We rent welding gear to shipyards and bridge shops, and customers keep asking for a portable fillet-welding carriage: something you set down beside an upright plate, press start, and it carries the torch along the joint. The ones they know stop short, so a welder has to crawl in and finish both corners by hand. I want ours to weld to within 10 mm of the plates at each end, with the wire never more than 3 mm off the joint. No track to lay. The upright plates are steel, at least 120 mm high, standing on steel.

It should run from 100 to 800 mm/min, climb 30 degrees and pull at least 150 N, because it drags its leads. It carries a standard 350 A air-cooled torch (16 mm swan neck, 22 mm nozzle), 2.5 kg with its share of lead. Welders want 30 mm of adjustment up and down, 30 mm in and out, and a torch angle from 45 to 50 degrees. Power is 220 V, 50 W at most, and it must switch the welder on and off. Welding current must not find its way into the earthed housing. One person carries it, so 12 kg at most with the torch, and it has to go through a 400 x 600 mm manhole. Rental units get dropped, rained on and filled with grinding dust. Our depot must be able to change a worn tyre without opening the electrics.

We'd build 200 a year. I'm aiming for 1,600 euros each in parts and labour, with no more than 10,000 euros of tooling for the housing. The maker is a light-alloy foundry with a machine shop. Two fitters do all the assembly with hand tools.

**Design reasoning**

**What the corners and the slope ask for**

The wire must travel past both ends of the carriage, stay on a straight line and keep welding speed. The rest must hold on a 30 degree slope. At the 12 kg limit, gravity along the slope is 12 x 9.81 x 0.5 = 59 N. The weight pressing on the plate is only 102 N, so at a friction of 0.5 the tyres grip with 51 N. The carriage would slide, and it needs magnets.

**Getting the wire past the carriage's own ends**

A straight cross slide is the obvious choice. But its rail must also fit between the end plates. A 278 mm rail with a 59 mm block has 219 mm of stroke, and about 274 is needed. I swing the torch instead, about a post on the deck 258 mm behind the joint. At 28 degrees each way the wire moves 258 x tan 28 = 137 mm to either side. The housing ends at 126.5 and the guide arms at 130.5. A longer radius would flatten the arc, but it would also make the carriage deeper for the manhole.

A torch at fixed radius would leave the joint by 258 x (1 - cos 28) = 30 mm. A second motor could correct that, at extra cost. I let the swing do it. The head's 18-tooth motor pinion walks round a fixed sector of an 82-tooth gear, and a second pinion on the same sector turns a 24 mm crank. Its 42 mm link pushes the torch slides out by about 34 mm at the ends. The error stays under 1 mm at the reach that suits a 50 degree torch.

On the slope, with the whole payload taken at the wire, the swing needs 2.5 x 9.81 x 0.5 x 0.317 = 3.9 N m at its end, where 0.317 m is the wire's movement per radian. The slides add about 0.7. The motor gives 1.2 x 82/18 x 0.95 = 5.2 N m. That is close, but the torch's weight really hangs nearer the post.

Two 6901 bearings carry the head, 14 mm apart between centres. About 8.2 N m of overhang loads each with some 590 N. The slides ride on a size 15 profile rail with a long block good for 58 N m. If the wire jams, the swing's 7.5 N m peak puts about 6.4 N m on it.

**Holding on, and letting go**

Four neodymium blocks sit in a steel yoke, 8.5 mm above the plate. At 30 x 30 mm in grade N42H they would pull with 250 N, but the climb with 150 N of leads needs 316. At 30 x 35 mm in N48H, which has a remanence of 1.37 T instead of 1.29, they pull with 250 x 35/30 x (1.37/1.29)² = 329 N. The yoke is 10 mm thick; whether the greater flux saturates it is still to be worked out. Electromagnets would eat into the 50 W and let go in a power cut. Fixed magnets would make the carriage a 450 N lift. So a rear lever turns a crank that raises the yoke 15 mm and leaves about 26 N. The 7.5 mm throw under 340 N needs 2.55 N m, or 36 N at the 70 mm lever. The crank rests 5 degrees past centre at both ends. A closed aluminium belly plate covers the magnets, so filings drop off when they are lifted.

**Four wheels from one motor**

On the slope, weight and magnets press with 431 N. At a friction of 0.5 that gives 215 N with four driven wheels, but 108 N with two. All four must drive. A motor for each axle would cost more and need matching, so one worm motor drives one axle by chain, 9 to 12 teeth, and a second chain drives the other. The wheels get 4.6 x 12/9 x 0.91 = 5.6 N m, which is 233 N at their 24 mm radius. At that torque the speed is 6 rpm x 151 mm = 905 mm/min. The worm should hold the carriage on the slope; its maker must confirm that.

The axles are C45, with 10 mm journals in 6000 bearings. Wheel load and chain pull together bend a journal by about 11 N m, or 110 MPa. Silicone tyres are moulded on aluminium hubs.

**Following the plate without joining the circuit**

Two bronze rollers on steel arms run along the upright plate. The leading arm is set up to 10 mm shorter, so the carriage steers into the plate. The sector is turned by the same angle, up to 2.5 degrees, to keep the swing parallel to the joint. The arms are cranked upward so that the nozzle passes beneath them even with the height slide right up, which puts the rollers 113 mm above the floor.

The rollers touch live work and the housing is earthed. Each copper fork is therefore separated from its arm by a phenolic block and an insulating bush round its screw. Tyres, end strikers and the torch's half shells insulate the other contacts.

**Setting the torch by hand**

Height and reach each have an M8 x 1 screw, steel in brass, with 43 mm of travel up and down and 33 mm in and out. The fine thread holds its place without a lock. Nylon-tipped screws take up the play. The clamp turns from 40 to 60 degrees and is locked by a knob 17 mm behind the pivot. A 5 mm alloy steel hanger holds the torch lead clear. Its 25 N at 111 mm gives 226 MPa, so the rod is tempered 42CrMo4.

**A housing within 10,000 euros of tooling**

Die casting would spend more than the tooling budget on its first die. Folded sheet would need many brackets for the post, handle, arms and chassis. Sand-cast A356 suits the foundry, and its patterns suit 200 a year. It asks for draft, 4 mm walls, cast pads under the threads and 2 mm of stock on the main machined faces. The joint at 78 mm leaves two open boxes: running gear below, electrics above.

The lift is designed for 450 N, in case someone forgets the magnet lever. The 25 mm aluminium handle bar sees 26 N m at its grooves, or 20 MPa.

**The smaller pieces**

Chassis cheeks, head, column and reach block are milled from 6061, the height carriage from brass. Flat arms, panels and the gear guard are laser cut. Shafts, post and rollers are turned, and the gears are hobbed in C45. Only the crank guard is printed, in PA12, because it is a deep tray of odd outline. One cheek drawing serves both sides, which saves a set-up. Motors, chains, bearings, rail, magnets, switches and supply are bought.

**Power and leads**

Mains passes a fuse and a switch to an enclosed 24 V supply. At their current limits the motors take 1.3 A, or 31 W. A relay's dry contact switches the welder. The leads of the head run in one sleeve to one plug, and the torch lead never enters the housing. Panel and socket plate sit on gaskets, and the switches in them are sealed.

**Building it, and changing a tyre**

The running gear is built on the bench between its cheeks and goes into the base from below. The swing unit is built round its post and screwed to the cover. Leads are connected with the cover raised. Then a bead of non-setting sealing paste goes round the rim and the screw holes, and four screws close it. For a tyre, the fitter removes the belly plate, the lever and four chassis screws, pulls one plug and lowers the running gear out. The cover stays shut.

**Check against the brief**

- Corners within 10 mm: met by geometry, with little to spare. At full toe-in the trailing roller fork stands 5 to 8 mm beyond the wire, and the nozzle's edge about 4. The strikers are set to stop the carriage just before either touches the end plate. A sample weld must confirm it.
- Wire within 3 mm: met at the 50 degree setting, under 1 mm before any play in the slides and bearings. Not shown with the reach fully in: about 2.5 mm at the ends leaves 0.5 for that play, which must be added up.
- Upright plates of 120 mm: met, with little to spare; the rollers' top edge is at 113 + 6.7 = 119.7.
- 800 mm/min: met, 905 at rated torque, and about 1,420 in the swing. Steady running at 100 is to be tested.
- 150 N of pull: met on the level, where the tyres grip with (118 + 329) x 0.5 = 223 N. Not shown on a 30 degree climb. There a 12 kg carriage uses 59 N itself, so 59 + 150 = 209 N is needed. The motor gives 233, which leaves 24 N for the drag of tyres and toe-in; one of 3.5 N m would leave only 118 N for the leads. The magnets must pull with 209 / 0.5 - 102 = 316 N, and give an estimated 329, a reserve that 20 degrees of warming uses up. They need larger blocks or a smaller gap. Their pull, and the tyres' grip on wet or dusty plate, are to be tested.
- 30 degree climb with the 2.5 kg payload: travel met, 59 N against 215 N of grip. The swing needs up to 4.6 of its 5.2 N m before friction, which must be added up, then tested.
- Angle: met, 40 to 60 degrees, though the slides reach a fillet's root only up to 55.
- Reach: met at 50 degrees, 33 mm with the arms set 12 mm out, but missed at 45. There the wire goes 16 mm in from the root, and 8 mm out before the nozzle meets the upright plate. The slide needs 6 mm more inward travel.
- Height: met, 31 mm at 50 degrees. There the nozzle meets the lower plate about 10 mm down, so the slide goes 21 mm up; 11 mm up would leave only 21 mm in all. Flatter angles use the rest of the 43 mm.
- 220 V and 50 W: met. Motors at 31 W and electronics at about 4 draw 41 W through a supply of 85% efficiency. Welder switching: provided for, but the board's relay isn't in the model yet.
- Insulated housing: provided for; each unit is to be tested.
- 12 kg: the allowance is 9.3 kg with torch, and adding up the pieces suggests nearer 10.3. To be weighed.
- Manhole: met, at most 320 x 400 mm in plan with arms and strikers out.
- Tyre change with the electrics shut: met.
- Two fitters with hand tools: screws, clips and hand-press fits allow it; the hours are still to be estimated.
- Rain, dust and drops: to be tested. Fuse holder, limit switches and GX plugs must first be specified as sealed. The joint between the castings has mains behind it, so it is closed with a bead of sealing paste, renewed whenever the cover has been off.
- Housing tooling and 1,600 euros: not costed; both need quotes before release. Sand patterns, the single travel motor and the shared cheek serve them.

Weak spots still open: toe-in and sector must be reset when the direction of travel changes; the buyer must say whether that will do. At full toe-in, full reach and the steepest angle the nozzle clears the leading arm by only an estimated 1.4 mm, so the arm's hollow must be deeper. The torch slide has no overload release, so a hard knock reaches the gears; one must be added.

design.py (build123d, millimetres) builds the pieces and their assembly, and ends with product, the parts list, where each made piece names the folder of its shop programs. Its other words: bodies: what moves as one, the first standing still; joins: how the copies of a body hold; joints: a tree, each at 0 in the pose drawn; stops: copies that meet at the end of a range; loops: pins that close a linkage; couples: gears, screws, belts and cables; followers: pushed along until they touch; rolls: how it runs on the floor; cables: drawn only; order: each copy with the way it comes from, and how far; show: about six seconds of the product at work; along: threaded on before the wire is fixed; planet: wheels on a carrier; yearly: how many are made in a year; spec: the ratings, loads, sizes and flows of such a product; drives: what moves each axis; tools: tool points with their payload. Part 1 of 4:

FILE: design.py
"""Portable fillet-welding carriage with a swinging torch. x runs along the seam, the torch is at -y."""

import math
from functools import cache, partial

from build123d import *


# Housing
RIM, SEAM, DECK = 6, 78, 150  # heights of the lower rim, of the joint between base and cover, and of the deck
LENGTH, FRONT, REAR = 253, -85, 83  # at the lower rim
SLOPE_FOOT, SLOPE_HEAD = 109, -38  # the front slope begins at this height and meets the deck at this y
DRAFT, INNER_DRAFT, STOCK = 1, 1.5, 2  # the walls lean to leave the sand
WALL, ROOF, EDGE_R, CAST_R = 4, 5, 4, 3  # wall and roof thickness
SEAT = 1  # depth of the seats milled into cast faces
POD_X, POD_Z, POD_R, POD_FACE = 87, 19, 38, -115
POD_WALL, POD_END = 3.5, 7.5  # the cored hollow clears the tyre by 5
POD_PLATE_T, POD_PLATE_Z, POD_SCREWS = 3, 16, [(-30, 19), (0, 47), (30, 19)]
COVER_SCREWS = [(s * 115.5, y) for s in (-1, 1) for y in (-72, 70)]
DOWEL_X = 116
BELLY_T, BELLY_GAP, BELLY_SCREWS = 2, 1, (-50, 50)
LABEL_L, LABEL_W, LABEL_T, LABEL_DOWN = 164, 42, 0.5, 32  # LABEL_DOWN: its middle, down the slope from the deck

# Running gear
PITCH, ROLLER, AXLE_TEETH, MOTOR_TEETH = 6.35, 3.3, 12, 9  # chain ISO 606 04C
AXLE_LINKS, MOTOR_LINKS = 66, 30
AXLE_X, TRACK_Y = (AXLE_LINKS - AXLE_TEETH) * PITCH / 4, -15
WHEEL_D, WHEEL_W, HUB_D, HUB_BOSS, HUB_L = 48, 20, 38, 16, 27
AXLE_Z, AXLE_D, AXLE_BODY, AXLE_HALF = WHEEL_D / 2, 10, 14, 90.5
AXLE_END_D, END_PLAY = 9.97, 0.1  # the bearings are pressed on, sprockets and hubs slide on
CHEEK_IN, CHEEK_T, CHEEK_HALF, CHEEK_TOP, CHEEK_RIDGE = 37, 10, 104, 64, 70
CHEEK_SCREW_X, CHEEK_DOWEL_X, CHEEK_NOTCH = 64, 74, (16, 8)  # screwed from below: the running gear comes out with the cover shut
TIE_X, TIE_Z, TIE_D, TIE_THREAD = 92, 44, 10, 8
AXLE_BEARING = (10, 26, 8, 15.1)  # 6000: bore, outside, width, inner ring
SPROCKET_AT, SPROCKET_L, CHAIN_AT = CHEEK_IN + AXLE_BEARING[2], 16, 54.5  # from the middle of the track
HUB_AT = SPROCKET_AT + SPROCKET_L
AXLE_GROOVE = HUB_AT + HUB_L + 2 * END_PLAY  # to DIN 471
AXLE_KEY, AXLE_KEY_AT, AXLE_KEY_SINK, AXLE_KEYWAY = (3, 32), 68, 1.8, 6.4  # DIN 6885
TRAVEL_X, TRAVEL_Z, TRAVEL_THREAD = AXLE_X - 56.5, 49, 6  # the centres leave the chain a little slack
TRAVEL_SCREWS = [(x, y) for x in (-35, 13) for y in (-15, 15)]
SHOE_D, SHOE_T, SHOE_THROW, SHOE_X = 30, 11, 9, 9  # turned down on its screw, the shoe takes 3.8 of slack out of the axle chain
WEAR_STRIP = (140, 12, 0.5)  # it carries the chain's lower run

# Magnets and their release. They pull with 330 N, and with 26 N when the lever has lifted them.
MAGNET, MAGNET_XS, MAGNET_Z = (30, 35, 10), (-61, -29, 29, 61), RIM + BELLY_T + 0.5  # north and south poles face the plate in turn
YOKE, YOKE_WAIST, YOKE_SLOT = (152, 36, 10), (28, 24), 1
YOKE_Y, YOKE_Z = TRACK_Y - CHEEK_IN + 0.2 + YOKE[1] / 2, MAGNET_Z + MAGNET[2] - YOKE_SLOT  # its edge runs along the front cheek
LIFT, OVER_CENTRE, LIFT_PIN, LIFT_WEB, LIFT_WEB_T, LIFT_JOURNAL, LIFT_BODY = 15, 5, 8, 24, 4, 8, 10
LIFT_Y, LIFT_Z = TRACK_Y - CHEEK_IN + 1 + END_PLAY, YOKE_Z - LIFT_PIN / 2 + LIFT / 2  # the crank's front face and its axis
LIFT_POST, LIFT_POST_DOWN = (8, 45), 6.5  # the post guides the yoke, and its lower end stops the crank past centre
LIFT_POST_X = -(LIFT_PIN + LIFT_POST[0] + LIFT * math.sin(math.radians(OVER_CENTRE))) / 2
LIFT_GUIDE_W, LIFT_GUIDE_H, LIFT_GUIDE_Z, LIFT_GUIDE_SCREWS = 24, 16, YOKE_Z + YOKE[2] + LIFT + 1, (-7, 7)
LEVER_Y, LEVER_L, LEVER_T, LEVER_HUB, LEVER_PIN, LEVER_NOTCH = REAR + 5, 70, 8, 18, 2.5, 12

# Guide arms
ARM_X, ARM_T, ARM_W, ARM_Z = 124.5, 6, 22, 38  # inner face; the lower leg's width and middle
ARM_TAIL, ARM_KNEE, ARM_POST, ARM_NOSE = -18, -107, 17, -174
ARM_RELIEF, ARM_RELIEF_R, ARM_RELIEF_Y = 6, 20, -158  # the swung nozzle passes under this hollow, also at full toe-in
ARM_SCREWS, ARM_OUT, ARM_IN = (-56, -38), 12, 6  # how far the slot lets an arm be set
ARM_GROOVE, ARM_GROOVE_R = (100, ARM_W + 0.3), 6
ARM_GROOVE_Y = ARM_TAIL + ARM_IN + ARM_GROOVE_R - ARM_GROOVE[0] / 2
FORK_Z, FORK_H, FORK_W, FORK_L, FORK_BACK, FORK_GAP, FORK_INSET = 113, 20, 30, 29, 3, 14, 10
BREAK_L, BREAK_W, BREAK_LIP, FORK_RIB = 14, 10, 2, 1  # lips and rib keep block and fork from turning
INSULATOR = (4.1, 6, 4.4, 9, 1.5)  # bore, outside, length, flange and its thickness
GUIDE_BUSH = (8, 10)
GUIDE_D, GUIDE_OUT, GUIDE_PIN, GUIDE_ROUND = 26, 19, 6, 4  # GUIDE_OUT: from the fork's back to the roller's axis
FORK_Y = ARM_NOSE - BREAK_L
SEAM_Y = FORK_Y - GUIDE_OUT - GUIDE_D / 2  # face of the upright plate

# Handle and hanger
BAR_Z, BAR_D, BAR_HALF, BAR_SPIGOT, BAR_THREAD = 360, 25, 117.5, (14, 2.5), 17
BAR_RINGS = [x + 4 * k for x in (-82, 82) for k in (-1, 0, 1)] + [-6, -2, 2, 6]
UPRIGHT_T, UPRIGHT_LAP, UPRIGHT_SCREWS = 8, 2.5, (137, 113)
COLLAR_X, COLLAR_D, COLLAR_W, HANGER_LEAN = -100, 37, 18, 6
LUG_W, LUG_TOP = 11, 28
HANGER_D, HANGER_UP, HANGER_OUT, HOOK_DEPTH, HOOK_TAIL = 5, 142, 99, 26, 34
HANGER_R, HOOK_R = 10, 12
HANGER_FOOT, HANGER_PIN, HANGER_PIN_AT = BAR_D / 2 + 0.3, 2, 3.5  # the plain stem is pinned near its foot, where it hardly bends

# Swing head
POST_Y, POST_D, POST_SEAT, POST_SCREWS_R, POST_THREAD = 38, 24, 1.5, 8, 12
POST_Z = DECK - POST_SEAT
SWING_BEARING = (12, 24, 6, 15.8)  # 6901
MODULE, SECTOR_TEETH, PINION_TEETH, BACKLASH = 1, 82, 18, 0.06
GEAR_Z, GEAR_W, SECTOR_FROM, SECTOR_TO = 167, 8, 22, 166
SECTOR_OUTLINE = [(-25, -17), (0, -15), (12, -15), (22, -31), (32, -22), (36, -14)]  # the untoothed front, left to right
SECTOR_BORE, STOP_PIN, CRANK_BUSH = 15, 6, 10
# The carriage keeps to the upright plate by toe-in: the leading guide arm is set up to 10 shorter, and the sector is turned by the same angle.
SKEW, TIMING_R, TIMING_ANGLE, TIMING_T, TIMING_W = 2.5, 30, -32, 6, 12
POST_PIN, POST_PIN_R = (3, 24), 9  # one dowel clocks cover, post and timing arm
HEAD_CLIP = (25.2, 1.3)  # groove to DIN 472
CENTRES, SWING_RATIO = MODULE * (SECTOR_TEETH + PINION_TEETH) / 2, SECTOR_TEETH / PINION_TEETH
HEAD_Z, HEAD_T, HUB_R, HUB_H, HEAD_LIP = 176, 18, 16, 26, 3
HEAD_LEFT, HEAD_FRONT, HEAD_SIDE, HEAD_ARM = -52, -14, -30, (4, 32)
LOOM_D, LOOM_X, LOOM_SCREW_X = 7, 48.5, 37
LOWER_BEARING, UPPER_BEARING = 3, HUB_H - HEAD_LIP - SWING_BEARING[2]  # above the head's underside
MOTOR_ANGLE, MOTOR_D, MOTOR_FLOOR, MOTOR_PILOT, MOTOR_SCREWS_R = 65, 32, 6, 16, 13
CASE_X, CASE_Y, CASE_H, CASE_WALL, CASE_INSET = (-8, 49), (20, 70), 21, 3, 4.5
SWING, STOP_ANGLE, STOP_SPARE, SENSOR_R, SENSOR_ANGLE = 28, 50, 1.5, 24, 153  # SWING: each way from the middle
CRANK_AT, DEAD_CENTRE = (-30, 40), -1.6  # DEAD_CENTRE: the swing at which crank and link lie in line
GUARD_OUTLINE = [CRANK_AT, (-8, 64), (4, 68), (30, 60), (46, 46), (46, 22)]
GUARD_GAP, GUARD_SCREWS = 1, [(-12, 47), (40, 38)]
TRAY_R, TRAY_WALL, TRAY_FLOOR, TRAY_GAP, TRAY_BOSS, TRAY_SCREWS_R = 33.5, 2, 1.5, 1.5, 10, 37.5
TRAY_MOUTH_Y, TRAY_MOUTH, TRAY_FLARE, TRAY_SEAT = -16, 17, 24, 6.5
CRANK_R, CRANK_T, CRANK_HUB, CRANK_Z, LINK_L, LINK_T, LINK_PIN = 24, 6, 17, 160, 42, 4, 5
PINION_BORE, PINION_KEYWAY, PINION_KEY_SINK = 8, 5, 1.2  # DIN 6885, key 2 x 2
BAR_X, RAIL_BAR_T, RAIL_BAR_Z, RAIL_BAR_SCREWS = HEAD_LEFT + SEAT, 10, (-16.5, 9.5), (10, 27)
RAIL_W, RAIL_T, RAIL_H, RAIL_BLOCK_SCREWS = 15, 10, 16, (25, 25)  # miniature rail, size 15, long block: 58 N m in pitch and yaw
RAIL_Y, RAIL_SCREWS = (-106, -1), (-87, -47, -7)
RAIL_Z, BLOCK_BEHIND = HEAD_Z + 17, 17  # the block passes over the sector; its middle lies behind the column's

# Hand slides
LEAD_D, LEAD_PITCH, LEAD_RELIEF, JOURNAL = 8, 1, 6.6, 7.96
COLUMN_Z, COLUMN_W, COLUMN_D, COLUMN_H, COLUMN_END, COLUMN_BACK, COLUMN_SIDE = 154, 26, 40, 90, 6, 5, 3.5
EAR_REACH, EAR_W, COLUMN_FOOT = 77, 12, 6  # COLUMN_FOOT: the screw's lower journal
HEIGHT_X, HEIGHT_ROD, HEIGHT_ROD_Y, HEIGHT_RANGE = 6, 6, 11, (-22, 21)
FLOAT = 0.4  # the rear rod alone guides; the front rod's bore and the screw's lower bearing are so much wider
CARRIAGE_H, CARRIAGE_W, CARRIAGE_BACK, CARRIAGE_FACE = 35, 32, 6.5, 15
CARRIAGE_SCREWS = [(-4, -12.5), (-4, 13.5)]  # y and z from the carriage's middle, as are the gibs
HEIGHT_GIBS = [(HEIGHT_ROD_Y, -12.5), (HEIGHT_ROD_Y, 12.5), (-HEIGHT_ROD_Y, -7.5)]  # nylon-tipped screws take up each slide's play
BRASS_D, BRASS_H, HEIGHT_KNOB_Z, HEIGHT_SCREW_TOP = 16, 8, 256, 268
REACH_Z, REACH_W, REACH_ROD_DOWN, REACH_RANGE = 228, 18, 25, (-21, 12)
REACH_REAR, REACH_STEP, REACH_NOSE = 22, 2, -40  # faces of the reach block, from the column's middle; the knob stands free behind the column
REACH_ROD, QUILL_D, QUILL_L, QUILL_THREAD, REACH_THREAD, REACH_STEM = 10, 12, 62, 16, 50, 20
REACH_GIBS = [(-34, 0), (-34, -REACH_ROD_DOWN), (-4, -REACH_ROD_DOWN)]
CROSS_T, CROSS_SCREWS = 10, (-13, 10)

# Clamp and torch
TORCH_X, PIVOT_Z, TORCH_LEAN, WORK_ANGLE, WORK_RANGE = 8, 198, 9, 50, 10
CHEEK_OUT, CLAMP_CHEEK_T, CLAMP_CHEEK_Y, CLAMP_CHEEK_Z = 17, 11, (-13, 25), (-22, 14)
CLAMP_LEFT, CLAMP_Y, CLAMP_H, CLAMP_BOSS, CLAMP_LIP, CLAMP_SPIGOT, CLAMP_NOTCH = -22, (-13, 23), 20, (16, 13), 1.5, 18, 2.5
LOCK_R, LOCK_THREAD, CLAMP_WASHER, CLAMP_WASHER_BORE = 17, 13, (16, 3), 6.1  # the knob grips so far behind the pivot, and holds 6 N m
NECK_D, SLEEVE_D, SLEEVE_L, SLEEVE_GAP, SLEEVE_RIM = 16, 24, 36, 1, (27, 2)
GRIP_SEAT = CLAMP_H / 2 + SLEEVE_RIM[1]  # the grip stands on the sleeve's rim, and the rim on the clamp
NECK_DROP, NECK_R, TORCH_REACH, STICK_OUT, NOZZLE_D, NOZZLE_L = 60, 70, 181, 22, 22, 92
GRIP_TOP, GAS_WAY = 215, 6

# Electrics
PANEL_AT, PANEL, PANEL_T, PANEL_SCREWS = (90, 22), (50, 90), 2, (42, 83)
PANEL_WINDOW, GASKET_T, GASKET_SET = (41, 73), 1, 0.8  # the gaskets are squeezed by a fifth
ROCKERS, ROCKER_HOLE = [(-13.5, -31 + 20 * k) for k in range(4)], (13.5, 8.5)
SPEED_AT, START_AT, STOP_AT = (9, -28), (9, 6), (9, 26)
SOCKET_PLATE, SOCKET_Y, SOCKET_Z, SOCKET_SCREWS, SOCKET_WINDOW = (184, 40), 80, 114, (176, 28), (166, 31)
MAINS_X, FUSE_X, POWER_X, WELDER_X, SWING_PLUG_X, POWER_HOLE = -66, -30, -4, 33, 67, (19.2, 13)
LIMIT_Y, LIMIT_Z, LIMIT_X, LIMIT_TRAVEL, LIMIT_OUT, LIMIT_L = POST_Y, 58, 124.5, 4, 8.5, 32  # abreast of the post, where toe-in doesn't move them
STRIKER_L, STRIKER_X = 25, 142.5  # each striker is screwed out until, pressed home, it stands beyond the swung nozzle: its tip goes from x = 139 to 156
SUPPLY_Y, SUPPLY_SCREWS, SUPPLY_THREAD = -5, (62, 74), 2  # its maker lets a screw in no deeper
FOOT, FOOT_T, FOOT_SCREWS = (12, 120), 3, (SUPPLY_SCREWS[0], 110)
BOARD, BOARD_T, BOARD_X, BOARD_Y, BOARD_SCREWS, STANDOFF = (60, 64), 1.6, 76, 20, (52, 56), 8
DRIVER_PLUGS = {"supply": (17, 26), "travel": (0, -26), "swing": (6.5, 26), "welder": (-6, 26), "stop": (-17.5, 26), "logic": (25, -6)}
LOGIC_PLUGS = {"driver": (-25, -6), "panel": (25, 4), "head": (0, 26), "left": (-6, -26), "right": (6, -26)}
BOARD_LINK = ("+24V", "+5V", "GND", "TRAVEL1", "TRAVEL2", "SWING1", "SWING2", "ARC", "TACHO", "RUN")  # the lead between the boards
PANEL_LINK, PLUG_PITCH = ("GND", "+5V", "SPEED", "MODE1", "MODE2", "MODE3", "MODE4", "START"), 2.5
GROMMETS, GROMMET_HOLE, GROMMET_BORE = [(s * 83, 63) for s in (-1, 1)], 12, 3  # a limit switch's plug passes the bare hole, and the slit grommet closes on its lead
TRAVEL_PLUG_AT, TRAVEL_PLUG_WALL = (-50, 63), 2
EARTH_SCREWS, EARTH_STUDS = [(-22, 64), (22, 64)], [(-45, -7), (14, -7)]  # one wire to each
GX = {12: (9.5, 34), 16: (11.5, 40), 20: (13, 44)}  # by size: how far the socket stands out, and the plug's length

THREAD_PITCH = {3: 0.5, 4: 0.7, 5: 0.8, 6: 1, 8: 1.25}
CLEARANCE_HOLE = {3: 3.4, 4: 4.5, 5: 5.5, 6: 6.6}
LEAD_IN, RUN, TIGHT = 0.4, 0.04, 0.02  # chamfer of bores and shaft ends; play of a running fit; how far a dowel's hole is reamed under
SIDES = (-1, 1)
UP, DOWN = (Align.CENTER, Align.CENTER, Align.MIN), (Align.CENTER, Align.CENTER, Align.MAX)
PX, NX, PY, NY, PZ, NZ = (1, 0, 0), (-1, 0, 0), (0, 1, 0), (0, -1, 0), (0, 0, 1), (0, 0, -1)


def tan(degrees):
    return math.tan(math.radians(degrees))


def polar(radius, degrees):
    return radius * math.cos(math.radians(degrees)), radius * math.sin(math.radians(degrees))


def grid(size, centre=(0, 0)):
    return [(centre[0] + i * size[0] / 2, centre[1] + j * size[1] / 2) for i in SIDES for j in SIDES]


def drawn_in(z):
    """How far the draft has moved the outer walls in at height z."""
    return (z - RIM) * tan(DRAFT)


MIDDLE = -math.degrees(math.atan2(TORCH_X, POST_Y - SEAM_Y))  # swing at which the wire is midway
CRANK_ANGLE = 90 - DEAD_CENTRE * SWING_RATIO
MOTOR_AT = polar(CENTRES, MOTOR_ANGLE)
CRANK_PIN = (CRANK_AT[0] + polar(CRANK_R, CRANK_ANGLE)[0], POST_Y + CRANK_AT[1] + polar(CRANK_R, CRANK_ANGLE)[1])
LINK_ANGLE = -math.degrees(math.acos((CRANK_AT[0] - CRANK_PIN[0]) / LINK_L))
EAR_PIN = (CRANK_AT[0], CRANK_PIN[1] + polar(LINK_L, LINK_ANGLE)[1])
COLUMN_X, COLUMN_Y = BAR_X - SEAT + RAIL_H + COLUMN_W / 2, EAR_PIN[1] - EAR_REACH
CARRIAGE_Z = COLUMN_Z + COLUMN_END - HEIGHT_RANGE[0] + CARRIAGE_H / 2
REACH_X = COLUMN_X + HEIGHT_X + CARRIAGE_FACE + REACH_W / 2
CROSS_Y = COLUMN_Y + REACH_NOSE + REACH_RANGE[0] - CROSS_T  # front face of the crosspiece
PIVOT_Y = CROSS_Y - CLAMP_CHEEK_Y[1]
REACH_GROOVE = COLUMN_Y + REACH_STEP + REACH_RANGE[1] - CROSS_Y  # from the rod's front end
SLOPE = math.degrees(math.atan2(DECK - SLOPE_FOOT, SLOPE_HEAD - FRONT - drawn_in(SLOPE_FOOT)))
SENSORS = [polar(SENSOR_R, SENSOR_ANGLE + k * SWING) for k in (-1, 0, 1)]
CASE_MID, CASE = (sum(CASE_X) / 2, sum(CASE_Y) / 2), (CASE_X[1] - CASE_X[0], CASE_Y[1] - CASE_Y[0])
CASE_SCREWS = grid((CASE[0] - 2 * CASE_INSET, CASE[1] - 2 * CASE_INSET), CASE_MID)
CHEEK_Y = [TRACK_Y + s * (CHEEK_IN + CHEEK_T / 2) for s in SIDES]
CHEEK_BOSSES = [(s * CHEEK_SCREW_X, y) for s in SIDES for y in CHEEK_Y]
CHEEK_DOWELS = [(s * CHEEK_DOWEL_X, y) for s, y in zip(SIDES, CHEEK_Y)]
CHEEK_FEET = [(s * (CHEEK_SCREW_X + CHEEK_DOWEL_X) / 2, y) for s in SIDES for y in CHEEK_Y]
CHEEK_PADS = CHEEK_BOSSES + [(s * CHEEK_DOWEL_X, y) for s in SIDES for y in CHEEK_Y]
POST_SCREWS, POST_DOWEL = [polar(POST_SCREWS_R, TIMING_ANGLE + 45 + 90 * k) for k in range(4)], polar(POST_PIN_R, TIMING_ANGLE)
TIMING_AT = polar(TIMING_R, TIMING_ANGLE)
TRAY_SCREWS = [(CRANK_AT[0] + x, CRANK_AT[1] + y) for x, y in (polar(TRAY_SCREWS_R, angle) for angle in (35, 185))]
LOCK_AT = polar(LOCK_R, -TORCH_LEAN)  # y and z in the clamp


def meshed(at, near):
    """Turn of a pinion that stands at this place, so that a gap faces the sector's tooth; the one nearest to an angle."""
    toward, step = math.degrees(math.atan2(at[1], at[0])), 360 / PINION_TEETH
    turn = toward + 180 + step / 2 + toward * SWING_RATIO
    return turn - step * round((turn - near) / step)


CRANK_PINION, MOTOR_PINION = meshed(CRANK_AT, CRANK_ANGLE), meshed(MOTOR_AT, 0)


# Features that many pieces share

def facing(way, *points):
    """Places at these points whose z points along way."""
    return [Location(Plane(point, z_dir=way)) for point in points]


def placed(point, z_way, x_way=PX):
    return Location(Plane(point, x_dir=x_way, z_dir=z_way))


def drilled(places, d, depth, lead=0.0):
    with Locations(*places):
        Cylinder(d / 2, depth, align=DOWN, mode=Mode.SUBTRACT)
        if lead:
            Cone(d / 2, d / 2 + lead, lead, align=DOWN, mode=Mode.SUBTRACT)


def tapped(places, d, depth):
    """A blind thread, drilled three pitches deeper."""
    drilled(places, d, depth)
    drilled(places, round(d - THREAD_PITCH[d], 1), depth + 3 * THREAD_PITCH[d])


def countersunk(places, d, depth):
    """Clearance hole for a screw to ISO 10642."""
    drilled(places, CLEARANCE_HOLE[d], depth, 1.12 * d - CLEARANCE_HOLE[d] / 2)


def turned(*outline):
    """Revolves (radius, z) corners about z."""
    with BuildSketch(Plane.XZ, mode=Mode.PRIVATE) as section:
        Polygon(*outline, align=None)
    revolve(section.sketch, axis=Axis.Z)


def keyway(width, floor, length):
    """Toward +x, through a hub that stands on z = 0; D10, so that the hub slides on."""
    Box(floor, width + RUN, length, align=(Align.MIN, Align.CENTER, Align.MIN), mode=Mode.SUBTRACT)


def keyseat(place, size, depth):
    """In a shaft along z, open toward +x."""
    with BuildSketch(Plane(place, x_dir=PZ, z_dir=PX), mode=Mode.PRIVATE) as seat:
        SlotOverall(size[1], size[0])
    extrude(seat.sketch, amount=-depth, mode=Mode.SUBTRACT)


def tooth_gaps(teeth, numbers):
    """Involute gaps, 20 degrees; a tooth stands on +x."""
    pitch = MODULE * teeth / 2
    base, root, tip = pitch * math.cos(math.radians(20)), pitch - 1.25 * MODULE, pitch + 1.2 * MODULE

    def involute(r):
        return math.degrees(math.tan(a := math.acos(min(base / r, 1))) - a)

    def flank(r):
        return 90 / teeth + math.degrees(BACKLASH / 2 / pitch) - involute(pitch) + involute(r)

    first = max(base, root)
    radii = [first + (tip - first) * (k / 5) ** 1.5 for k in range(6)]
    with BuildSketch(mode=Mode.PRIVATE) as gap:
        with BuildLine():
            for s in SIDES:
                Spline([polar(r, s * flank(r)) for r in radii])
                if root < first:
                    Line(polar(root, s * flank(first)), polar(first, s * flank(first)))
            for r in (root, tip):
                Line(polar(r, -flank(r)), polar(r, flank(r)))
        make_face()
    return [gap.face().rotate(Axis.Z, (k + 0.5) * 360 / teeth) for k in numbers]


# Housing

def pod_outline(radius, low, draft):
    """Half round, with drafted sides down to the height low."""
    x, z = polar(radius, draft)
    foot = x + (POD_Z + z - low) * tan(draft)
    with BuildSketch(mode=Mode.PRIVATE) as outline:
        with BuildLine():
            ThreePointArc((x, POD_Z + z), (0, POD_Z + radius), (-x, POD_Z + z))
            Polyline((-x, POD_Z + z), (-foot, low), (foot, low), (x, POD_Z + z))
        make_face()
    return outline.sketch


def pod_body(radius, face, draft, edge=0):
    """Both pods, or their hollows, from inside the base out to a drafted end."""
    low = RIM - STOCK
    with BuildPart(mode=Mode.PRIVATE) as pods:
        with BuildSketch(Plane.XZ.offset(-FRONT - 4 * WALL)):
            with Locations((-POD_X, 0), (POD_X, 0)):
                add(pod_outline(radius, low, draft))
        extrude(amount=2 * POD_R)
        split(bisect_by=Plane((0, face, POD_Z + radius), z_dir=(0, 1, -tan(draft))))
        if edge:
            fillet([e for e in pods.edges() if e.center().Y < face + 1 and e.center().Z > low + 1], edge)
    return pods.part


@cache
def base_outside():
    """The base as cast, with stock on rim, top and pod ends."""
    low = RIM - STOCK
    with BuildPart(mode=Mode.PRIVATE) as body:
        with BuildSketch(Plane.XY.offset(low)):
            with Locations((0, (FRONT + REAR) / 2)):
                Rectangle(LENGTH - 2 * drawn_in(low), REAR - FRONT - 2 * drawn_in(low))
        extrude(amount=SEAM + STOCK - low, taper=DRAFT)
        fillet([e for e in body.edges() if abs(e.tangent_at(0).Z) > 0.9], EDGE_R)
        add(pod_body(POD_R, POD_FACE - STOCK, DRAFT))
        fillet(body.edges(Select.NEW).filter_by(lambda e: e.center().Z > RIM), CAST_R)
    return body.part


@cache
def base_hollow():
    """What the sand core leaves"""
    low, roof = RIM - STOCK, SEAM - ROOF
    with BuildPart(mode=Mode.PRIVATE) as room:
        with BuildSketch(Plane.XY.offset(low)):
            with Locations((0, (FRONT + REAR) / 2)):
                Rectangle(LENGTH - 2 * WALL, REAR - FRONT - 2 * WALL)
        extrude(amount=roof - low, taper=INNER_DRAFT)
        fillet(room.edges() - room.edges().group_by(Axis.Z)[0], CAST_R)
        for y, width, z in ((sum(ARM_SCREWS) / 2, 32, ARM_Z - ARM_W / 2 - 2), (LIMIT_Y, 22, LIMIT_Z - 11)):  # pads behind the arms and the limit switches
            with BuildSketch(Plane.XY.offset(z)):
                with Locations(*[(s * (ARM_X - 4), y) for s in SIDES]):
                    RectangleRounded(8, width, CAST_R)
            extrude(amount=roof - z, taper=-INNER_DRAFT, mode=Mode.SUBTRACT)
        with BuildSketch(Plane.XY.offset(CHEEK_TOP - STOCK)):  # bosses for the cheeks
            with Locations(*CHEEK_FEET):
                SlotCenterToCenter(CHEEK_DOWEL_X - CHEEK_SCREW_X, 14)
        extrude(amount=roof - CHEEK_TOP + STOCK + 1, taper=-5, mode=Mode.SUBTRACT)
        fillet([e for e in room.edges() if abs(e.center().Z - roof) < 0.01 and min(math.dist(at, (e.center().X, e.center().Y)) for at in CHEEK_FEET) < 15], 2)
        add(pod_body(POD_R - POD_WALL, POD_FACE + POD_END + 1, INNER_DRAFT, 2))
    return room.part


def make_base():
    roof = SEAM - ROOF
    with BuildPart() as base:
        add(base_outside())
        add(base_hollow(), mode=Mode.SUBTRACT)
        with Locations((0, POD_FACE, RIM)):
            Box(2 * LENGTH, LENGTH, SEAM - RIM, align=(Align.CENTER, Align.MIN, Align.MIN), mode=Mode.INTERSECT)
        with Locations(*[(x, y, CHEEK_TOP) for x, y in CHEEK_PADS]):
            Cylinder(11, 2 * STOCK, align=DOWN, mode=Mode.SUBTRACT)
        drilled(facing(PZ, *[(x, y, SEAM) for x, y in CHEEK_BOSSES]), 5, SEAM - CHEEK_TOP)
        drilled(facing(PZ, *[(x, y, SEAM) for x, y in CHEEK_DOWELS]), 4.1, SEAM - CHEEK_TOP)
        with Locations((0, REAR, RIM)):  # the magnet crank passes the rear wall
            Box(LEVER_NOTCH, 3 * WALL, LIFT_Z + LEVER_NOTCH / 2 - RIM, align=UP, mode=Mode.SUBTRACT)
        drilled(facing(PZ, *[(x, y, SEAM) for x, y in GROMMETS]), GROMMET_HOLE, 8)
        drilled(facing(PZ, (*TRAVEL_PLUG_AT, SEAM)), 12.2, 8)  # GX12
        drilled(facing(PZ, (*TRAVEL_PLUG_AT, SEAM - TRAVEL_PLUG_WALL)), 22, 8)
        drilled(facing(PZ, *[(x, y, SEAM) for x, y in COVER_SCREWS]), CLEARANCE_HOLE[5], ROOF)
        drilled(facing(PZ, *[(x, y, roof + SEAT) for x, y in COVER_SCREWS]), 10, 8)  # spot faces
        drilled(facing(PZ, *[(x, y, SEAM) for x, y in grid(FOOT_SCREWS, (0, SUPPLY_Y))]), 3, 8)
        for s in SIDES:
            drilled(facing(PZ, *[(x, y, SEAM) for x, y in grid(BOARD_SCREWS, (s * BOARD_X, BOARD_Y))]), 3, 8)
            drilled(facing(PZ, (s * DOWEL_X, 0, SEAM)), 4 - TIGHT, 8, LEAD_IN)
            drilled(facing(NY, *[(s * POD_X + x, POD_FACE, z) for x, z in POD_SCREWS]), 5, POD_END + 3)
            with BuildSketch(Plane.YZ.offset(s * ARM_X)):  # groove that guides the arm
                with Locations((ARM_GROOVE_Y, ARM_Z)):
                    RectangleRounded(*ARM_GROOVE, ARM_GROOVE_R)
            extrude(amount=s * WALL, mode=Mode.SUBTRACT)
            drilled(facing((s, 0, 0), *[(s * ARM_X, y, ARM_Z) for y in ARM_SCREWS]), 5, 12)
            drilled(facing((s, 0, 0), (s * (LIMIT_X + WALL), LIMIT_Y, LIMIT_Z)), 19, WALL)
            drilled(facing((s, 0, 0), (s * LIMIT_X, LIMIT_Y, LIMIT_Z)), 12, 12)  # M12 x 1
        drilled(facing(PZ, *[(x, y, SEAM) for x, y in EARTH_SCREWS]), 5, 8)
    return base.part


def sloped(thickness=0):
    """The plane of the cover's front slope, or of its inner face."""
    return Plane((0, SLOPE_HEAD, DECK - SEAM), z_dir=(0, *polar(1, SLOPE - 90))).offset(thickness)


def cover_plan(wall):
    with Locations((0, (FRONT + REAR) / 2)):
        Rectangle(LENGTH - 2 * (drawn_in(SEAM - STOCK) + wall), REAR - FRONT - 2 * (drawn_in(SEAM - STOCK) + wall))


@cache
def cover_outside():
    """The cover as cast, with stock on its rim; it stands on the seam."""
    with BuildPart(mode=Mode.PRIVATE) as body:
        with BuildSketch(Plane.XY.offset(-STOCK)):
            cover_plan(0)
        extrude(amount=DECK - SEAM + STOCK, taper=DRAFT)
        split(bisect_by=sloped())
        fillet(body.edges() - body.edges().group_by(Axis.Z)[0], EDGE_R)
    return body.part


@cache
def cover_hollow():
    """What the sand core leaves"""
    roof = DECK - SEAM - ROOF
    with BuildPart(mode=Mode.PRIVATE) as room:
        with BuildSketch(Plane.XY.offset(-STOCK)):
            cover_plan(WALL + 0.5)
            with Locations(*[(x + math.copysign(4, x), y + math.copysign(4, y)) for x, y in COVER_SCREWS]):  # corner bosses
                Rectangle(19, 19, mode=Mode.SUBTRACT)
            with Locations(*[(s * (DOWEL_X + 4), 0) for s in SIDES]):  # pads behind the handle
                Rectangle(16, BAR_D + 4, mode=Mode.SUBTRACT)
        extrude(amount=roof + STOCK)
        draft(room.faces() - room.faces().filter_by(Axis.Z), Plane.XY.offset(-STOCK), INNER_DRAFT)
        fillet([e for e in room.edges() if abs(e.tangent_at(0).Z) > 0.9], CAST_R + 1)
        split(bisect_by=sloped(WALL))
        fillet([e for e in room.edges() if e.center().Z > 0 and abs(e.tangent_at(0.5).Z) < 0.9], CAST_R)
        with Locations((0, POST_Y, roof)):
            Cone(15, 22, 4, align=DOWN, mode=Mode.SUBTRACT)
    return room.part


POST_FLOOR = DECK - ROOF - 3  # spot face under the post


def make_cover():
    deck, sockets = DECK - SEAM, SOCKET_Z - SEAM
    with BuildPart() as cover:
        add(cover_outside())
        add(cover_hollow(), mode=Mode.SUBTRACT)
        split(bisect_by=Plane.XY)
        tapped(facing(NZ, *[(x, y, 0) for x, y in COVER_SCREWS]), 5, 14)
        drilled(facing(NZ, *[(s * DOWEL_X, 0, 0) for s in SIDES]), 4.03, 8, LEAD_IN)
        drilled(facing(PZ, (0, POST_Y, deck)), POST_D, POST_SEAT, LEAD_IN)
        drilled(facing(PZ, (0, POST_Y, POST_FLOOR - SEAM)), 25, 4)
        drilled(facing(PZ, *[(x, POST_Y + y, deck) for x, y in POST_SCREWS]), CLEARANCE_HOLE[4], 10)
        drilled(facing(PZ, (POST_DOWEL[0], POST_Y + POST_DOWEL[1], deck)), POST_PIN[0] + 0.03, 10)
        with BuildSketch(Plane.XY.offset(deck - SEAT)):
            with Locations(PANEL_AT):
                RectangleRounded(PANEL[0] + 0.6, PANEL[1] + 0.6, 3.3)
            with Locations(*[(s * (BAR_HALF + 6.5), 0) for s in SIDES]):
                RectangleRounded(14, BAR_D + 7, 3.3)
        extrude(amount=SEAT, mode=Mode.SUBTRACT)
        with BuildSketch(Plane.XY.offset(deck)):
            with Locations((PANEL_AT[0] - 1, PANEL_AT[1])):
                RectangleRounded(*PANEL_WINDOW, 3.3)
        extrude(amount=-ROOF - 1, mode=Mode.SUBTRACT)
        tapped(facing(PZ, *[(x, y, deck) for x, y in grid(PANEL_SCREWS, PANEL_AT)]), 3, ROOF + 1.5)
        with BuildSketch(Plane.XZ.offset(-SOCKET_Y)):
            with Locations((0, sockets)):
                RectangleRounded(SOCKET_PLATE[0] + 0.6, SOCKET_PLATE[1] + 0.6, 5.3)
        extrude(amount=-WALL, mode=Mode.SUBTRACT)
        with BuildSketch(Plane.XZ.offset(-SOCKET_Y)):
            with Locations((0, sockets)):
                RectangleRounded(*SOCKET_WINDOW, 5.3)
        extrude(amount=2 * WALL, mode=Mode.SUBTRACT)
        drilled(facing(PY, *[(x, SOCKET_Y, z) for x, z in grid(SOCKET_SCREWS, (0, sockets))]), 3, 2 * WALL)
        for s in SIDES:
            with BuildSketch(Plane.YZ.offset(s * (BAR_HALF + UPRIGHT_LAP))):  # slot for the handle's upright
                with Locations((0, deck)):
                    SlotCenterToCenter(2 * (DECK - UPRIGHT_SCREWS[1]), BAR_D + 0.2, rotation=90)
            extrude(amount=s * UPRIGHT_T, mode=Mode.SUBTRACT)
            drilled(facing((s, 0, 0), *[(s * (BAR_HALF + UPRIGHT_LAP), 0, z - SEAM) for z in UPRIGHT_SCREWS]), 5, 12)
    return cover.part


def make_pod_plate():
    with BuildPart() as plate:
        with BuildSketch():
            with Locations((0, POD_PLATE_Z)):
                Circle(POD_R - 0.5)
                Rectangle(2 * POD_R - 1, POD_R, align=(Align.CENTER, Align.MAX))
            with Locations((0, RIM)):
                Rectangle(3 * POD_R, POD_R, align=(Align.CENTER, Align.MAX), mode=Mode.SUBTRACT)
        extrude(amount=POD_PLATE_T)
        fillet(plate.edges().filter_by(Axis.Z).group_by(Axis.Y)[0], 2)
        drilled(facing(PZ, *[(x, z, POD_PLATE_T) for x, z in POD_SCREWS]), CLEARANCE_HOLE[5], POD_PLATE_T)
    return plate.part


def make_name_plate():
    with BuildPart() as plate:
        with BuildSketch():
            RectangleRounded(LABEL_L, LABEL_W, 1)
        extrude(amount=LABEL_T)
    return plate.part


def make_belly_plate():
    """It covers the magnets; what clings to it drops off when they are lifted."""
    inset = WALL + BELLY_GAP
    with BuildPart() as plate:
        with BuildSketch() as flat:
            with Locations((0, (FRONT + REAR) / 2)):
                Rectangle(LENGTH - 2 * inset, REAR - FRONT - 2 * inset)
            with Locations(*[(s * AXLE_X, REAR) for s in SIDES]):  # notches for the rear wheels
                Rectangle(WHEEL_D - 6, 2 * (REAR - TRACK_Y - HUB_AT - HUB_L + WHEEL_W + 2), mode=Mode.SUBTRACT)
            fillet(flat.vertices(), CAST_R)
        extrude(amount=BELLY_T)
        countersunk(facing(NZ, *[(x, y, 0) for x in BELLY_SCREWS for y in CHEEK_Y]), 3, BELLY_T)
    return plate.part


# Running gear

SHOE_Z = AXLE_Z + PITCH / 2 / math.sin(math.pi / AXLE_TEETH) + 3 + SHOE_D / 2 - SHOE_THROW  # of its screw; backed off, it lies just over the chain


def make_cheek():
    """Its inner face lies on y = 0; heights are from the floor. The front one is the same piece turned round."""
    low = RIM + BELLY_T
    half = [(CHEEK_HALF, low), (CHEEK_HALF, 44), (84, CHEEK_TOP), (52, CHEEK_TOP), (46, CHEEK_RIDGE)]
    with BuildPart() as cheek:
        with BuildSketch(Plane.XZ) as side:
            Polygon(*half, *[(-x, z) for x, z in reversed(half)], align=None)
            fillet(side.vertices(), 3.2)
            with Locations((-36, 40)):
                RectangleRounded(38, 38, 8, mode=Mode.SUBTRACT)
            with Locations((28, 19.5)):
                SlotOverall(34, 13, mode=Mode.SUBTRACT)
            with Locations(*[(s * CHEEK_SCREW_X, low) for s in SIDES]):  # notches for the screws' heads
                RectangleRounded(CHEEK_NOTCH[0], 2 * CHEEK_NOTCH[1], 3.2, mode=Mode.SUBTRACT)
        extrude(amount=-CHEEK_T)
        axles = facing(NY, *[(s * AXLE_X, 0, AXLE_Z) for s in SIDES])
        drilled(axles, AXLE_BEARING[1], AXLE_BEARING[2] + END_PLAY, LEAD_IN)
        drilled(axles, 22, CHEEK_T)
        drilled(facing(NY, (TRAVEL_X, 0, TRAVEL_Z)), 14, 2)
        drilled(facing(PY, (TRAVEL_X, CHEEK_T, TRAVEL_Z)), 12, CHEEK_T, LEAD_IN)
        drilled(facing(NY, *[(TRAVEL_X + x, 0, TRAVEL_Z + z) for x, z in TRAVEL_SCREWS]), CLEARANCE_HOLE[4], CHEEK_T)
        drilled(facing(NY, (0, 0, LIFT_Z)), CRANK_BUSH, CHEEK_T, LEAD_IN)
        drilled(facing(NY, (-SHOE_X, 0, SHOE_Z)), 5, CHEEK_T)
        countersunk(facing(PY, *[(s * TIE_X, CHEEK_T, TIE_Z) for s in SIDES]), 4, CHEEK_T)
        countersunk(facing(PY, *[(x - LIFT_POST_X, CHEEK_T, LIFT_GUIDE_Z + LIFT_GUIDE_H / 2) for x in LIFT_GUIDE_SCREWS]), 4, CHEEK_T)
        drilled(facing(PZ, *[(s * CHEEK_SCREW_X, CHEEK_T / 2, CHEEK_TOP) for s in SIDES]), CLEARANCE_HOLE[5], CHEEK_TOP - low)
        drilled(facing(PZ, (CHEEK_DOWEL_X, CHEEK_T / 2, CHEEK_TOP)), 4 - TIGHT, 8, LEAD_IN)
        tapped(facing(NZ, *[(x, CHEEK_T / 2, low) for x in BELLY_SCREWS]), 3, 7)
    return cheek.part


def make_cheek_tie():
    with BuildPart() as tie:
        Cylinder(TIE_D / 2, 2 * CHEEK_IN)
        for s in SIDES:
            tapped(facing((0, 0, s), (0, 0, s * CHEEK_IN)), 4, TIE_THREAD)
    return tie.part


def make_chain_shoe():
    with BuildPart() as shoe:
        Cylinder(SHOE_D / 2, SHOE_T, align=UP)
        drilled(facing(PZ, (SHOE_THROW, 0, SHOE_T)), CLEARANCE_HOLE[5], SHOE_T)
    return shoe.part


def make_wear_strip():
    with BuildPart() as strip:
        Box(*WEAR_STRIP, align=UP)
    return strip.part


def make_axle():
    seat, r, groove = AXLE_D / 2, AXLE_END_D / 2, AXLE_GROOVE
    half = [(AXLE_BODY / 2, CHEEK_IN), (seat, CHEEK_IN), (seat, SPROCKET_AT), (r, SPROCKET_AT), (r, groove), (4.8, groove), (4.8, groove + 1.1), (r, groove + 1.1),
            (r, AXLE_HALF - LEAD_IN), (r - LEAD_IN, AXLE_HALF), (0, AXLE_HALF)]
    with BuildPart() as axle:
        turned(*half, *[(x, -z) for x, z in reversed(half)])
        for s in SIDES:
            keyseat((seat, 0, s * AXLE_KEY_AT), AXLE_KEY, AXLE_KEY_SINK)
    return axle.part


def make_wheel_hub():
    rim = HUB_L - WHEEL_W
    with BuildPart() as hub:
        turned((0, 0), (HUB_BOSS / 2, 0), (HUB_BOSS / 2, rim), (HUB_D / 2, rim), (HUB_D / 2, HUB_L), (0, HUB_L))
        drilled(facing(NZ, (0, 0, 0)), AXLE_D, HUB_L, LEAD_IN)
        keyway(AXLE_KEY[0], AXLE_KEYWAY, HUB_L)
    return hub.part


def make_tyre():
    with BuildPart() as tyre:
        with Locations((0, 0, HUB_L - WHEEL_W)):
            Cylinder(WHEEL_D / 2, WHEEL_W, align=UP)
            fillet(tyre.edges().filter_by(GeomType.CIRCLE), 1.5)
            Cylinder(HUB_D / 2, WHEEL_W, align=UP, mode=Mode.SUBTRACT)
    return tyre.part


def ring(bore, outside, length, lead=0.0):
    with BuildPart() as sleeve:
        Cylinder(outside / 2, length, align=UP)
        drilled(facing(NZ, (0, 0, 0)) + facing(PZ, (0, 0, length)), bore, length, lead)
    return sleeve.part


def make_axle_spacer():
    """It stands where the left axle has no second sprocket."""
    with BuildPart() as spacer:
        turned((0, 0), (7.5, 0), (7.5, 4), (8.5, 4), (8.5, SPROCKET_L), (0, SPROCKET_L))
        drilled(facing(NZ, (0, 0, 0)), AXLE_D, SPROCKET_L, LEAD_IN)
        keyway(AXLE_KEY[0], AXLE_KEYWAY, SPROCKET_L)
    return spacer.part


def make_magnet_yoke():
    """Its waist lies on the crank's pin; each magnet has a slot of its own."""
    with BuildPart() as yoke:
        with BuildSketch():
            RectangleRounded(*YOKE[:2], 2)
            with Locations(*[(0, s * YOKE[1] / 2) for s in SIDES]):
                RectangleRounded(YOKE_WAIST[0], YOKE[1] - YOKE_WAIST[1], 2, mode=Mode.SUBTRACT)
        extrude(amount=YOKE[2])
        with Locations(*[(x, 0, 0) for x in MAGNET_XS]):
            Box(MAGNET[0] + 0.3, YOKE[1], YOKE_SLOT, align=UP, mode=Mode.SUBTRACT)
        drilled(facing(PZ, *[(x, 0, YOKE[2]) for x in MAGNET_XS]), 4, YOKE[2])
        drilled(facing(NZ, (LIFT_POST_X, 0, 0)), LIFT_POST[0] - TIGHT, YOKE[2], LEAD_IN)
    return yoke.part


def make_magnet():
    with BuildPart() as magnet:
        Box(*MAGNET, align=UP)
        countersunk(facing(NZ, (0, 0, 0)), 4, MAGNET[2])
    return magnet.part


LIFT_THROW = (LIFT_WEB_T, LIFT_WEB_T + YOKE_WAIST[1] + 2)  # between the webs
LIFT_SHOULDER, LIFT_END = 2 * (TRACK_Y - LIFT_Y), LEVER_Y + LEVER_T - LIFT_Y


@cache
def magnet_crank_blank():
    r, web, body, back = (LIFT_JOURNAL - RUN) / 2, LIFT_WEB / 2, LIFT_BODY / 2, LIFT_THROW[1] + LIFT_WEB_T
    with BuildPart() as blank:
        turned((0, -CHEEK_T), (r - LEAD_IN, -CHEEK_T), (r, LEAD_IN - CHEEK_T), (r, 0), (web, 0), (web, back), (body, back), (body, LIFT_SHOULDER), (r, LIFT_SHOULDER),
               (r, LIFT_END - LEAD_IN), (r - LEAD_IN, LIFT_END), (0, LIFT_END))
    return blank.part


def make_magnet_crank():
    """z = 0 is its front web's face; the pin lies toward +x."""
    with BuildPart() as crank:
        add(magnet_crank_blank())
        with BuildSketch(Plane.XY.offset(LIFT_THROW[0])):
            Circle(LIFT_WEB)
            with Locations((LIFT / 2, 0)):
                Circle(LIFT_PIN / 2, mode=Mode.SUBTRACT)
        extrude(amount=LIFT_THROW[1] - LIFT_THROW[0], mode=Mode.SUBTRACT)
        drilled(facing(PX, (LIFT_JOURNAL / 2, 0, LIFT_END - LEVER_T / 2)), LEVER_PIN, LIFT_JOURNAL)
    return crank.part


def make_magnet_guide():
    """Its origin lies on the post's axis, in its underside."""
    back = TRACK_Y - CHEEK_IN - YOKE_Y
    with BuildPart() as guide:
        with BuildSketch():
            with Locations((0, back)):
                RectangleRounded(LIFT_GUIDE_W, 8 - back, 2, align=(Align.CENTER, Align.MIN))
        extrude(amount=LIFT_GUIDE_H)
        drilled(facing(NZ, (0, 0, 0)), LIFT_POST[0] + 0.1, LIFT_GUIDE_H, LEAD_IN)
        tapped(facing(NY, *[(x, back, LIFT_GUIDE_H / 2) for x in LIFT_GUIDE_SCREWS]), 4, 8)
    return guide.part


def make_magnet_lever():
    with BuildPart() as lever:
        with BuildSketch() as flat:
            Circle(LEVER_HUB / 2)
            with Locations((LEVER_L / 2, 0)):
                SlotCenterToCenter(LEVER_L, 12)
            fillet([v for v in flat.vertices() if 0 < v.X < LEVER_HUB / 2 and abs(v.Y) > 2], 6)
        extrude(amount=LEVER_T)
        drilled(facing(NZ, (0, 0, 0)), LIFT_JOURNAL, LEVER_T, LEAD_IN)
        drilled(facing(PY, (0, LEVER_HUB / 2, LEVER_T / 2)), LEVER_PIN, LEVER_HUB)
        countersunk(facing(NZ, (LEVER_L, 0, 0)), 4, LEVER_T)
    return lever.part


def make_lever_knob():
    with BuildPart() as knob:
        with Locations((0, 0, 7)):
            Sphere(8)
        split(bisect_by=Plane.XY)
        drilled(facing(NZ, (0, 0, 0)), 4, 8)
    return knob.part


def pitch_radius(teeth):
    return PITCH / 2 / math.sin(math.pi / teeth)


def sprocket_teeth(teeth, z):
    """The toothed disc about z, with a gap on +x."""
    r = pitch_radius(teeth)
    with BuildSketch(Plane.XY.offset(z), mode=Mode.PRIVATE) as disc:
        Circle(r + 1.4)
        with PolarLocations(r, teeth):
            Circle(ROLLER / 2 + 0.08, mode=Mode.SUBTRACT)
            Polygon((-0.8, -1.5), (2.2, -3.2), (2.2, 3.2), (-0.8, 1.5), align=None, mode=Mode.SUBTRACT)
    extrude(disc.sketch, amount=1.4, both=True)


def make_axle_sprocket():
    with BuildPart() as sprocket:
        turned((0, 0), (7.5, 0), (7.5, 4), (8.5, 4), (8.5, SPROCKET_L), (0, SPROCKET_L))
        sprocket_teeth(AXLE_TEETH, CHAIN_AT - SPROCKET_AT)
        drilled(facing(NZ, (0, 0, 0)), AXLE_D, SPROCKET_L, LEAD_IN)
        keyway(AXLE_KEY[0], AXLE_KEYWAY, SPROCKET_L)
    return sprocket.part


def make_motor_sprocket():
    with BuildPart() as sprocket:
        turned((0, 0), (6, 0), (6, 4.5), (8, 4.5), (8, 12), (0, 12))
        sprocket_teeth(MOTOR_TEETH, 0)
        with BuildSketch():
            Circle(4.01)
            with Locations((7.02, 0)):  # the flat carries the torque
                Rectangle(8, 8, mode=Mode.SUBTRACT)
        extrude(amount=15, both=True, mode=Mode.SUBTRACT)
        drilled(facing(PX, (8, 0, 8)), 4, 6)
    return sprocket.part


def chain_pins(teeth, links, to):
    """Pins of a chain from a sprocket at the origin to an axle sprocket, whose gap points up; and the turn of the first."""
    r1, r2, span = pitch_radius(teeth), pitch_radius(AXLE_TEETH), math.hypot(*to)
    way, a = math.degrees(math.atan2(to[1], to[0])), math.degrees(math.asin((r1 - r2) / span))
    top, bottom = way + 90 - a, way - 90 + a
    wrap1, wrap2 = teeth * (0.5 + a / 180), AXLE_TEETH * (0.5 - a / 180)
    run, pins = (links - wrap1 - wrap2) / 2, []

    def first(angle):
        return Vector(polar(r1, angle))

    def second(angle):
        return Vector(to) + Vector(polar(r2, angle))

    for k in range(links):
        s = (k + run + (top - 90) * AXLE_TEETH / 360) % links
        if s < run:
            pins.append(first(top) + (second(top) - first(top)) * (s / run))
        elif s < run + wrap2:
            pins.append(second(top - (s - run) * 360 / AXLE_TEETH))
        elif s < 2 * run + wrap2:
            pins.append(second(bottom) + (first(bottom) - second(bottom)) * ((s - run - wrap2) / run))
        else:
            turn = bottom - (s - 2 * run - wrap2) * 360 / teeth
            pins.append(first(turn))
    return pins, turn


MOTOR_CHAIN, TRAVEL_TURN = chain_pins(MOTOR_TEETH, MOTOR_LINKS, (AXLE_X - TRAVEL_X, AXLE_Z - TRAVEL_Z))
AXLE_CHAIN, _ = chain_pins(AXLE_TEETH, AXLE_LINKS, (2 * AXLE_X, 0))


def make_chain(pins):
    links = [Location((p + q) / 2, (0, 0, math.degrees(math.atan2(q.Y - p.Y, q.X - p.X)))) for p, q in zip(pins, pins[1:] + pins[:1])]
    with BuildPart() as chain:
        for z, these in ((1.95, links[::2]), (2.85, links[1::2])):  # inner and outer plates
            with BuildSketch(Plane.XY.offset(z), Plane.XY.offset(-z)):
                with Locations(*these):
                    SlotCenterToCenter(PITCH, 5.8)
            extrude(amount=0.4, both=True)
        with Locations(*pins):
            Cylinder(ROLLER / 2, 6)
    return chain.part


def make_travel_motor():
    with BuildPart() as motor:
        with BuildSketch():
            with Locations((-11, 0)):
                RectangleRounded(58, 40, 3)
        extrude(amount=-33)
        Cylinder(6.5, 1, align=UP)
        with Locations(*facing(NX, (-40, 0, -16.5))):
            Cylinder(15.75, 52, align=UP)
            Cylinder(14, 64, align=UP)  # encoder cap
        drilled(facing(PZ, (0, 0, 1)), 8.1, 25)
        drilled(facing(PZ, *[(x, y, 0) for x, y in TRAVEL_SCREWS]), 4, TRAVEL_THREAD)
    return motor.part


def make_travel_shaft():
    with BuildPart() as shaft:
        turned((0, -23), (4 - RUN / 4, -23), (4 - RUN / 4, 29.6), (3.6, 30), (0, 30))
        with Locations((7, 0, 30)):
            Box(8, 8, 15, align=DOWN, mode=Mode.SUBTRACT)
    return shaft.part

# Guide arms

def make_guide_arm():
    """Drawn in place along y and z, about x = 0."""
    low, high, top, under = ARM_Z - ARM_W / 2, ARM_Z + ARM_W / 2, FORK_Z + FORK_H / 2, FORK_Z - FORK_H / 2
    with BuildPart() as arm:
        with BuildSketch(Plane.YZ) as flat:
            Polygon((ARM_TAIL, low), (ARM_TAIL, high), (ARM_KNEE + ARM_POST, high), (ARM_KNEE + ARM_POST, top), (ARM_NOSE, top), (ARM_NOSE, under), (ARM_KNEE, under), (ARM_KNEE, low), align=None)
            fillet([v for v in flat.vertices() if v.X > ARM_NOSE + 1], 2)
            with Locations((ARM_RELIEF_Y, under + ARM_RELIEF - ARM_RELIEF_R)):
                Circle(ARM_RELIEF_R, mode=Mode.SUBTRACT)
            with Locations(((sum(ARM_SCREWS) + ARM_OUT - ARM_IN) / 2, ARM_Z)):
                SlotCenterToCenter(ARM_SCREWS[1] - ARM_SCREWS[0] + ARM_OUT + ARM_IN, 6, mode=Mode.SUBTRACT)
        extrude(amount=ARM_T / 2, both=True)
        tapped(facing(NY, (0, ARM_NOSE, FORK_Z)), 4, 8)
    return arm.part


def make_heat_break():
    """With the insulating bush under the screw, it keeps the work's heat and the welding current out of the earthed housing."""
    with BuildPart() as block:
        Box(BREAK_W, BREAK_L + BREAK_LIP, FORK_H, align=(Align.CENTER, Align.MIN, Align.CENTER))
        with Locations((0, BREAK_L, 0)):
            Box(ARM_T + 0.3, BREAK_LIP, FORK_H, align=(Align.CENTER, Align.MIN, Align.CENTER), mode=Mode.SUBTRACT)
        drilled(facing(NY, (0, 0, 0)), CLEARANCE_HOLE[4], BREAK_L)
    return block.part


def make_roller_fork():
    """Its back lies on y = 0; the left one is the same piece turned over."""
    with BuildPart() as fork:
        Box(FORK_W, FORK_L, FORK_H, align=(Align.CENTER, Align.MAX, Align.CENTER))
        with Locations((0, -FORK_BACK, 0)):
            Box(FORK_W, FORK_L, FORK_GAP, align=(Align.CENTER, Align.MAX, Align.CENTER), mode=Mode.SUBTRACT)
        drilled(facing(PZ, (0, -GUIDE_OUT, FORK_H / 2)), GUIDE_PIN, FORK_H)
        with Locations((-FORK_W / 2, 0, 0)):
            Box((FORK_W - BREAK_W) / 2 + FORK_INSET - 0.1, FORK_RIB, FORK_H, align=(Align.MIN, Align.MIN, Align.CENTER))
        drilled(facing(PY, (FORK_INSET, 0, 0)), INSULATOR[1] + 0.1, FORK_BACK)
    return fork.part


def make_guide_roller():
    width = FORK_GAP - 0.6
    with BuildPart() as roller:
        Cylinder(GUIDE_D / 2, width)
        fillet(roller.edges().filter_by(GeomType.CIRCLE), GUIDE_ROUND)
        drilled(facing(PZ, (0, 0, width / 2)), GUIDE_BUSH[0], width, LEAD_IN)
    return roller.part


def make_roller_pin():
    r, groove = (GUIDE_PIN - RUN) / 2, -FORK_H - 0.1  # groove to DIN 6799
    with BuildPart() as pin:
        turned((0, 2.5), (6.2, 2.5), (7, 1.7), (7, 0), (r, 0), (r, groove), (2.5, groove), (2.5, groove - 0.75), (r, groove - 0.75), (r, groove - 2), (r - LEAD_IN, groove - 2 - LEAD_IN), (0, groove - 2 - LEAD_IN))
    return pin.part


# Handle and hanger

def make_upright():
    """Its origin is the handle bar's end; x points outward."""
    foot = UPRIGHT_SCREWS[1] - BAR_Z
    with BuildPart() as upright:
        with BuildSketch(Plane.YZ):
            with Locations((0, foot / 2)):
                SlotCenterToCenter(-foot, BAR_D, rotation=90)
        extrude(amount=UPRIGHT_T)
        with Locations((0, 0, DECK - SEAT - BAR_Z)):  # the shoulder stands on the deck
            Box(2 * UPRIGHT_LAP, 2 * BAR_D, 3 * BAR_D, align=DOWN, mode=Mode.SUBTRACT)
        drilled(facing(NX, (0, 0, 0)), BAR_SPIGOT[0], BAR_SPIGOT[1] + 0.2, LEAD_IN)
        countersunk(facing(PX, (UPRIGHT_T, 0, 0)), 6, UPRIGHT_T)
        drilled(facing(PX, *[(UPRIGHT_T, 0, z - BAR_Z) for z in UPRIGHT_SCREWS]), CLEARANCE_HOLE[5], UPRIGHT_T)
    return upright.part


def make_handle_bar():
    r, end = BAR_SPIGOT[0] / 2 - 0.05, BAR_HALF + BAR_SPIGOT[1]
    half = [(BAR_D / 2, BAR_HALF), (r, BAR_HALF), (r, end - LEAD_IN), (r - LEAD_IN, end), (0, end)]
    with BuildPart() as bar:
        turned(*half, *[(x, -z) for x, z in reversed(half)])
        with Locations(*[(0, 0, z - 0.65) for z in BAR_RINGS]):
            add(ring(BAR_D - 1.2, BAR_D + 2, 1.3), mode=Mode.SUBTRACT)
        for s in SIDES:
            tapped(facing((0, 0, s), (0, 0, s * end)), 6, BAR_THREAD)
    return bar.part


def make_hanger_collar():
    """The lug on +x takes the hanger's stem."""
    r = COLLAR_D / 2
    with BuildPart() as collar:
        with BuildSketch() as plan:
            Circle(r)
            Rectangle(LUG_TOP, LUG_W, align=(Align.MIN, Align.CENTER))
            fillet([v for v in plan.vertices() if 0 < v.X < r and abs(v.Y) > 2], 6.2)
        extrude(amount=LUG_W / 2, both=True)
        Cylinder(r, COLLAR_W)
        drilled(facing(PZ, (0, 0, COLLAR_W / 2)), BAR_D + 0.1, COLLAR_W, LEAD_IN)
        drilled(facing(PX, (LUG_TOP, 0, 0)), HANGER_D + 0.1, LUG_TOP)
        drilled(facing(NX, (-r, 0, 0)), 5, 8)
        drilled(facing(PZ, (HANGER_FOOT + HANGER_PIN_AT, 0, COLLAR_W / 2)), HANGER_PIN, COLLAR_W)
    return collar.part


def make_hanger():
    with BuildPart() as hanger:
        with BuildLine(Plane.XZ):
            top, low = HANGER_UP - HANGER_FOOT, HANGER_UP - HANGER_FOOT - HOOK_DEPTH + HOOK_R
            Line((0, 0), (0, top - HANGER_R))
            RadiusArc((0, top - HANGER_R), (HANGER_R, top), HANGER_R)
            Line((HANGER_R, top), (HANGER_OUT - HOOK_R, top))
            RadiusArc((HANGER_OUT - HOOK_R, top), (HANGER_OUT, top - HOOK_R), HOOK_R)
            Line((HANGER_OUT, top - HOOK_R), (HANGER_OUT, low))
            ThreePointArc((HANGER_OUT, low), (HANGER_OUT + HOOK_R, low - HOOK_R), (HANGER_OUT + 2 * HOOK_R, low))
            Line((HANGER_OUT + 2 * HOOK_R, low), (HANGER_OUT + 2 * HOOK_R, low + HOOK_TAIL))
        with BuildSketch():
            Circle(HANGER_D / 2)
        sweep()
        drilled(facing(PX, (HANGER_D, 0, HANGER_PIN_AT)), HANGER_PIN, 2 * HANGER_D)
    return hanger.part


# Swing head

POST_SHOULDER, POST_TOP = GEAR_Z - TIMING_T - POST_Z, HEAD_Z + HUB_H - HEAD_LIP - 0.5 - POST_Z


def make_post():
    r, seat = (POST_D - RUN) / 2, SWING_BEARING[0] / 2
    with BuildPart() as post:
        turned((0, 0), (r - LEAD_IN, 0), (r, LEAD_IN), (r, POST_SHOULDER - 0.8), (r - 0.8, POST_SHOULDER), (seat, POST_SHOULDER), (seat, POST_TOP - LEAD_IN), (seat - LEAD_IN, POST_TOP), (0, POST_TOP))
        tapped(facing(PZ, (0, 0, POST_TOP)), 8, POST_THREAD)
        tapped(facing(NZ, *[(x, y, 0) for x, y in POST_SCREWS]), 4, 7)
        drilled(facing(PZ, (*POST_DOWEL, POST_SHOULDER)), POST_PIN[0] - TIGHT, POST_SHOULDER)
    return post.part
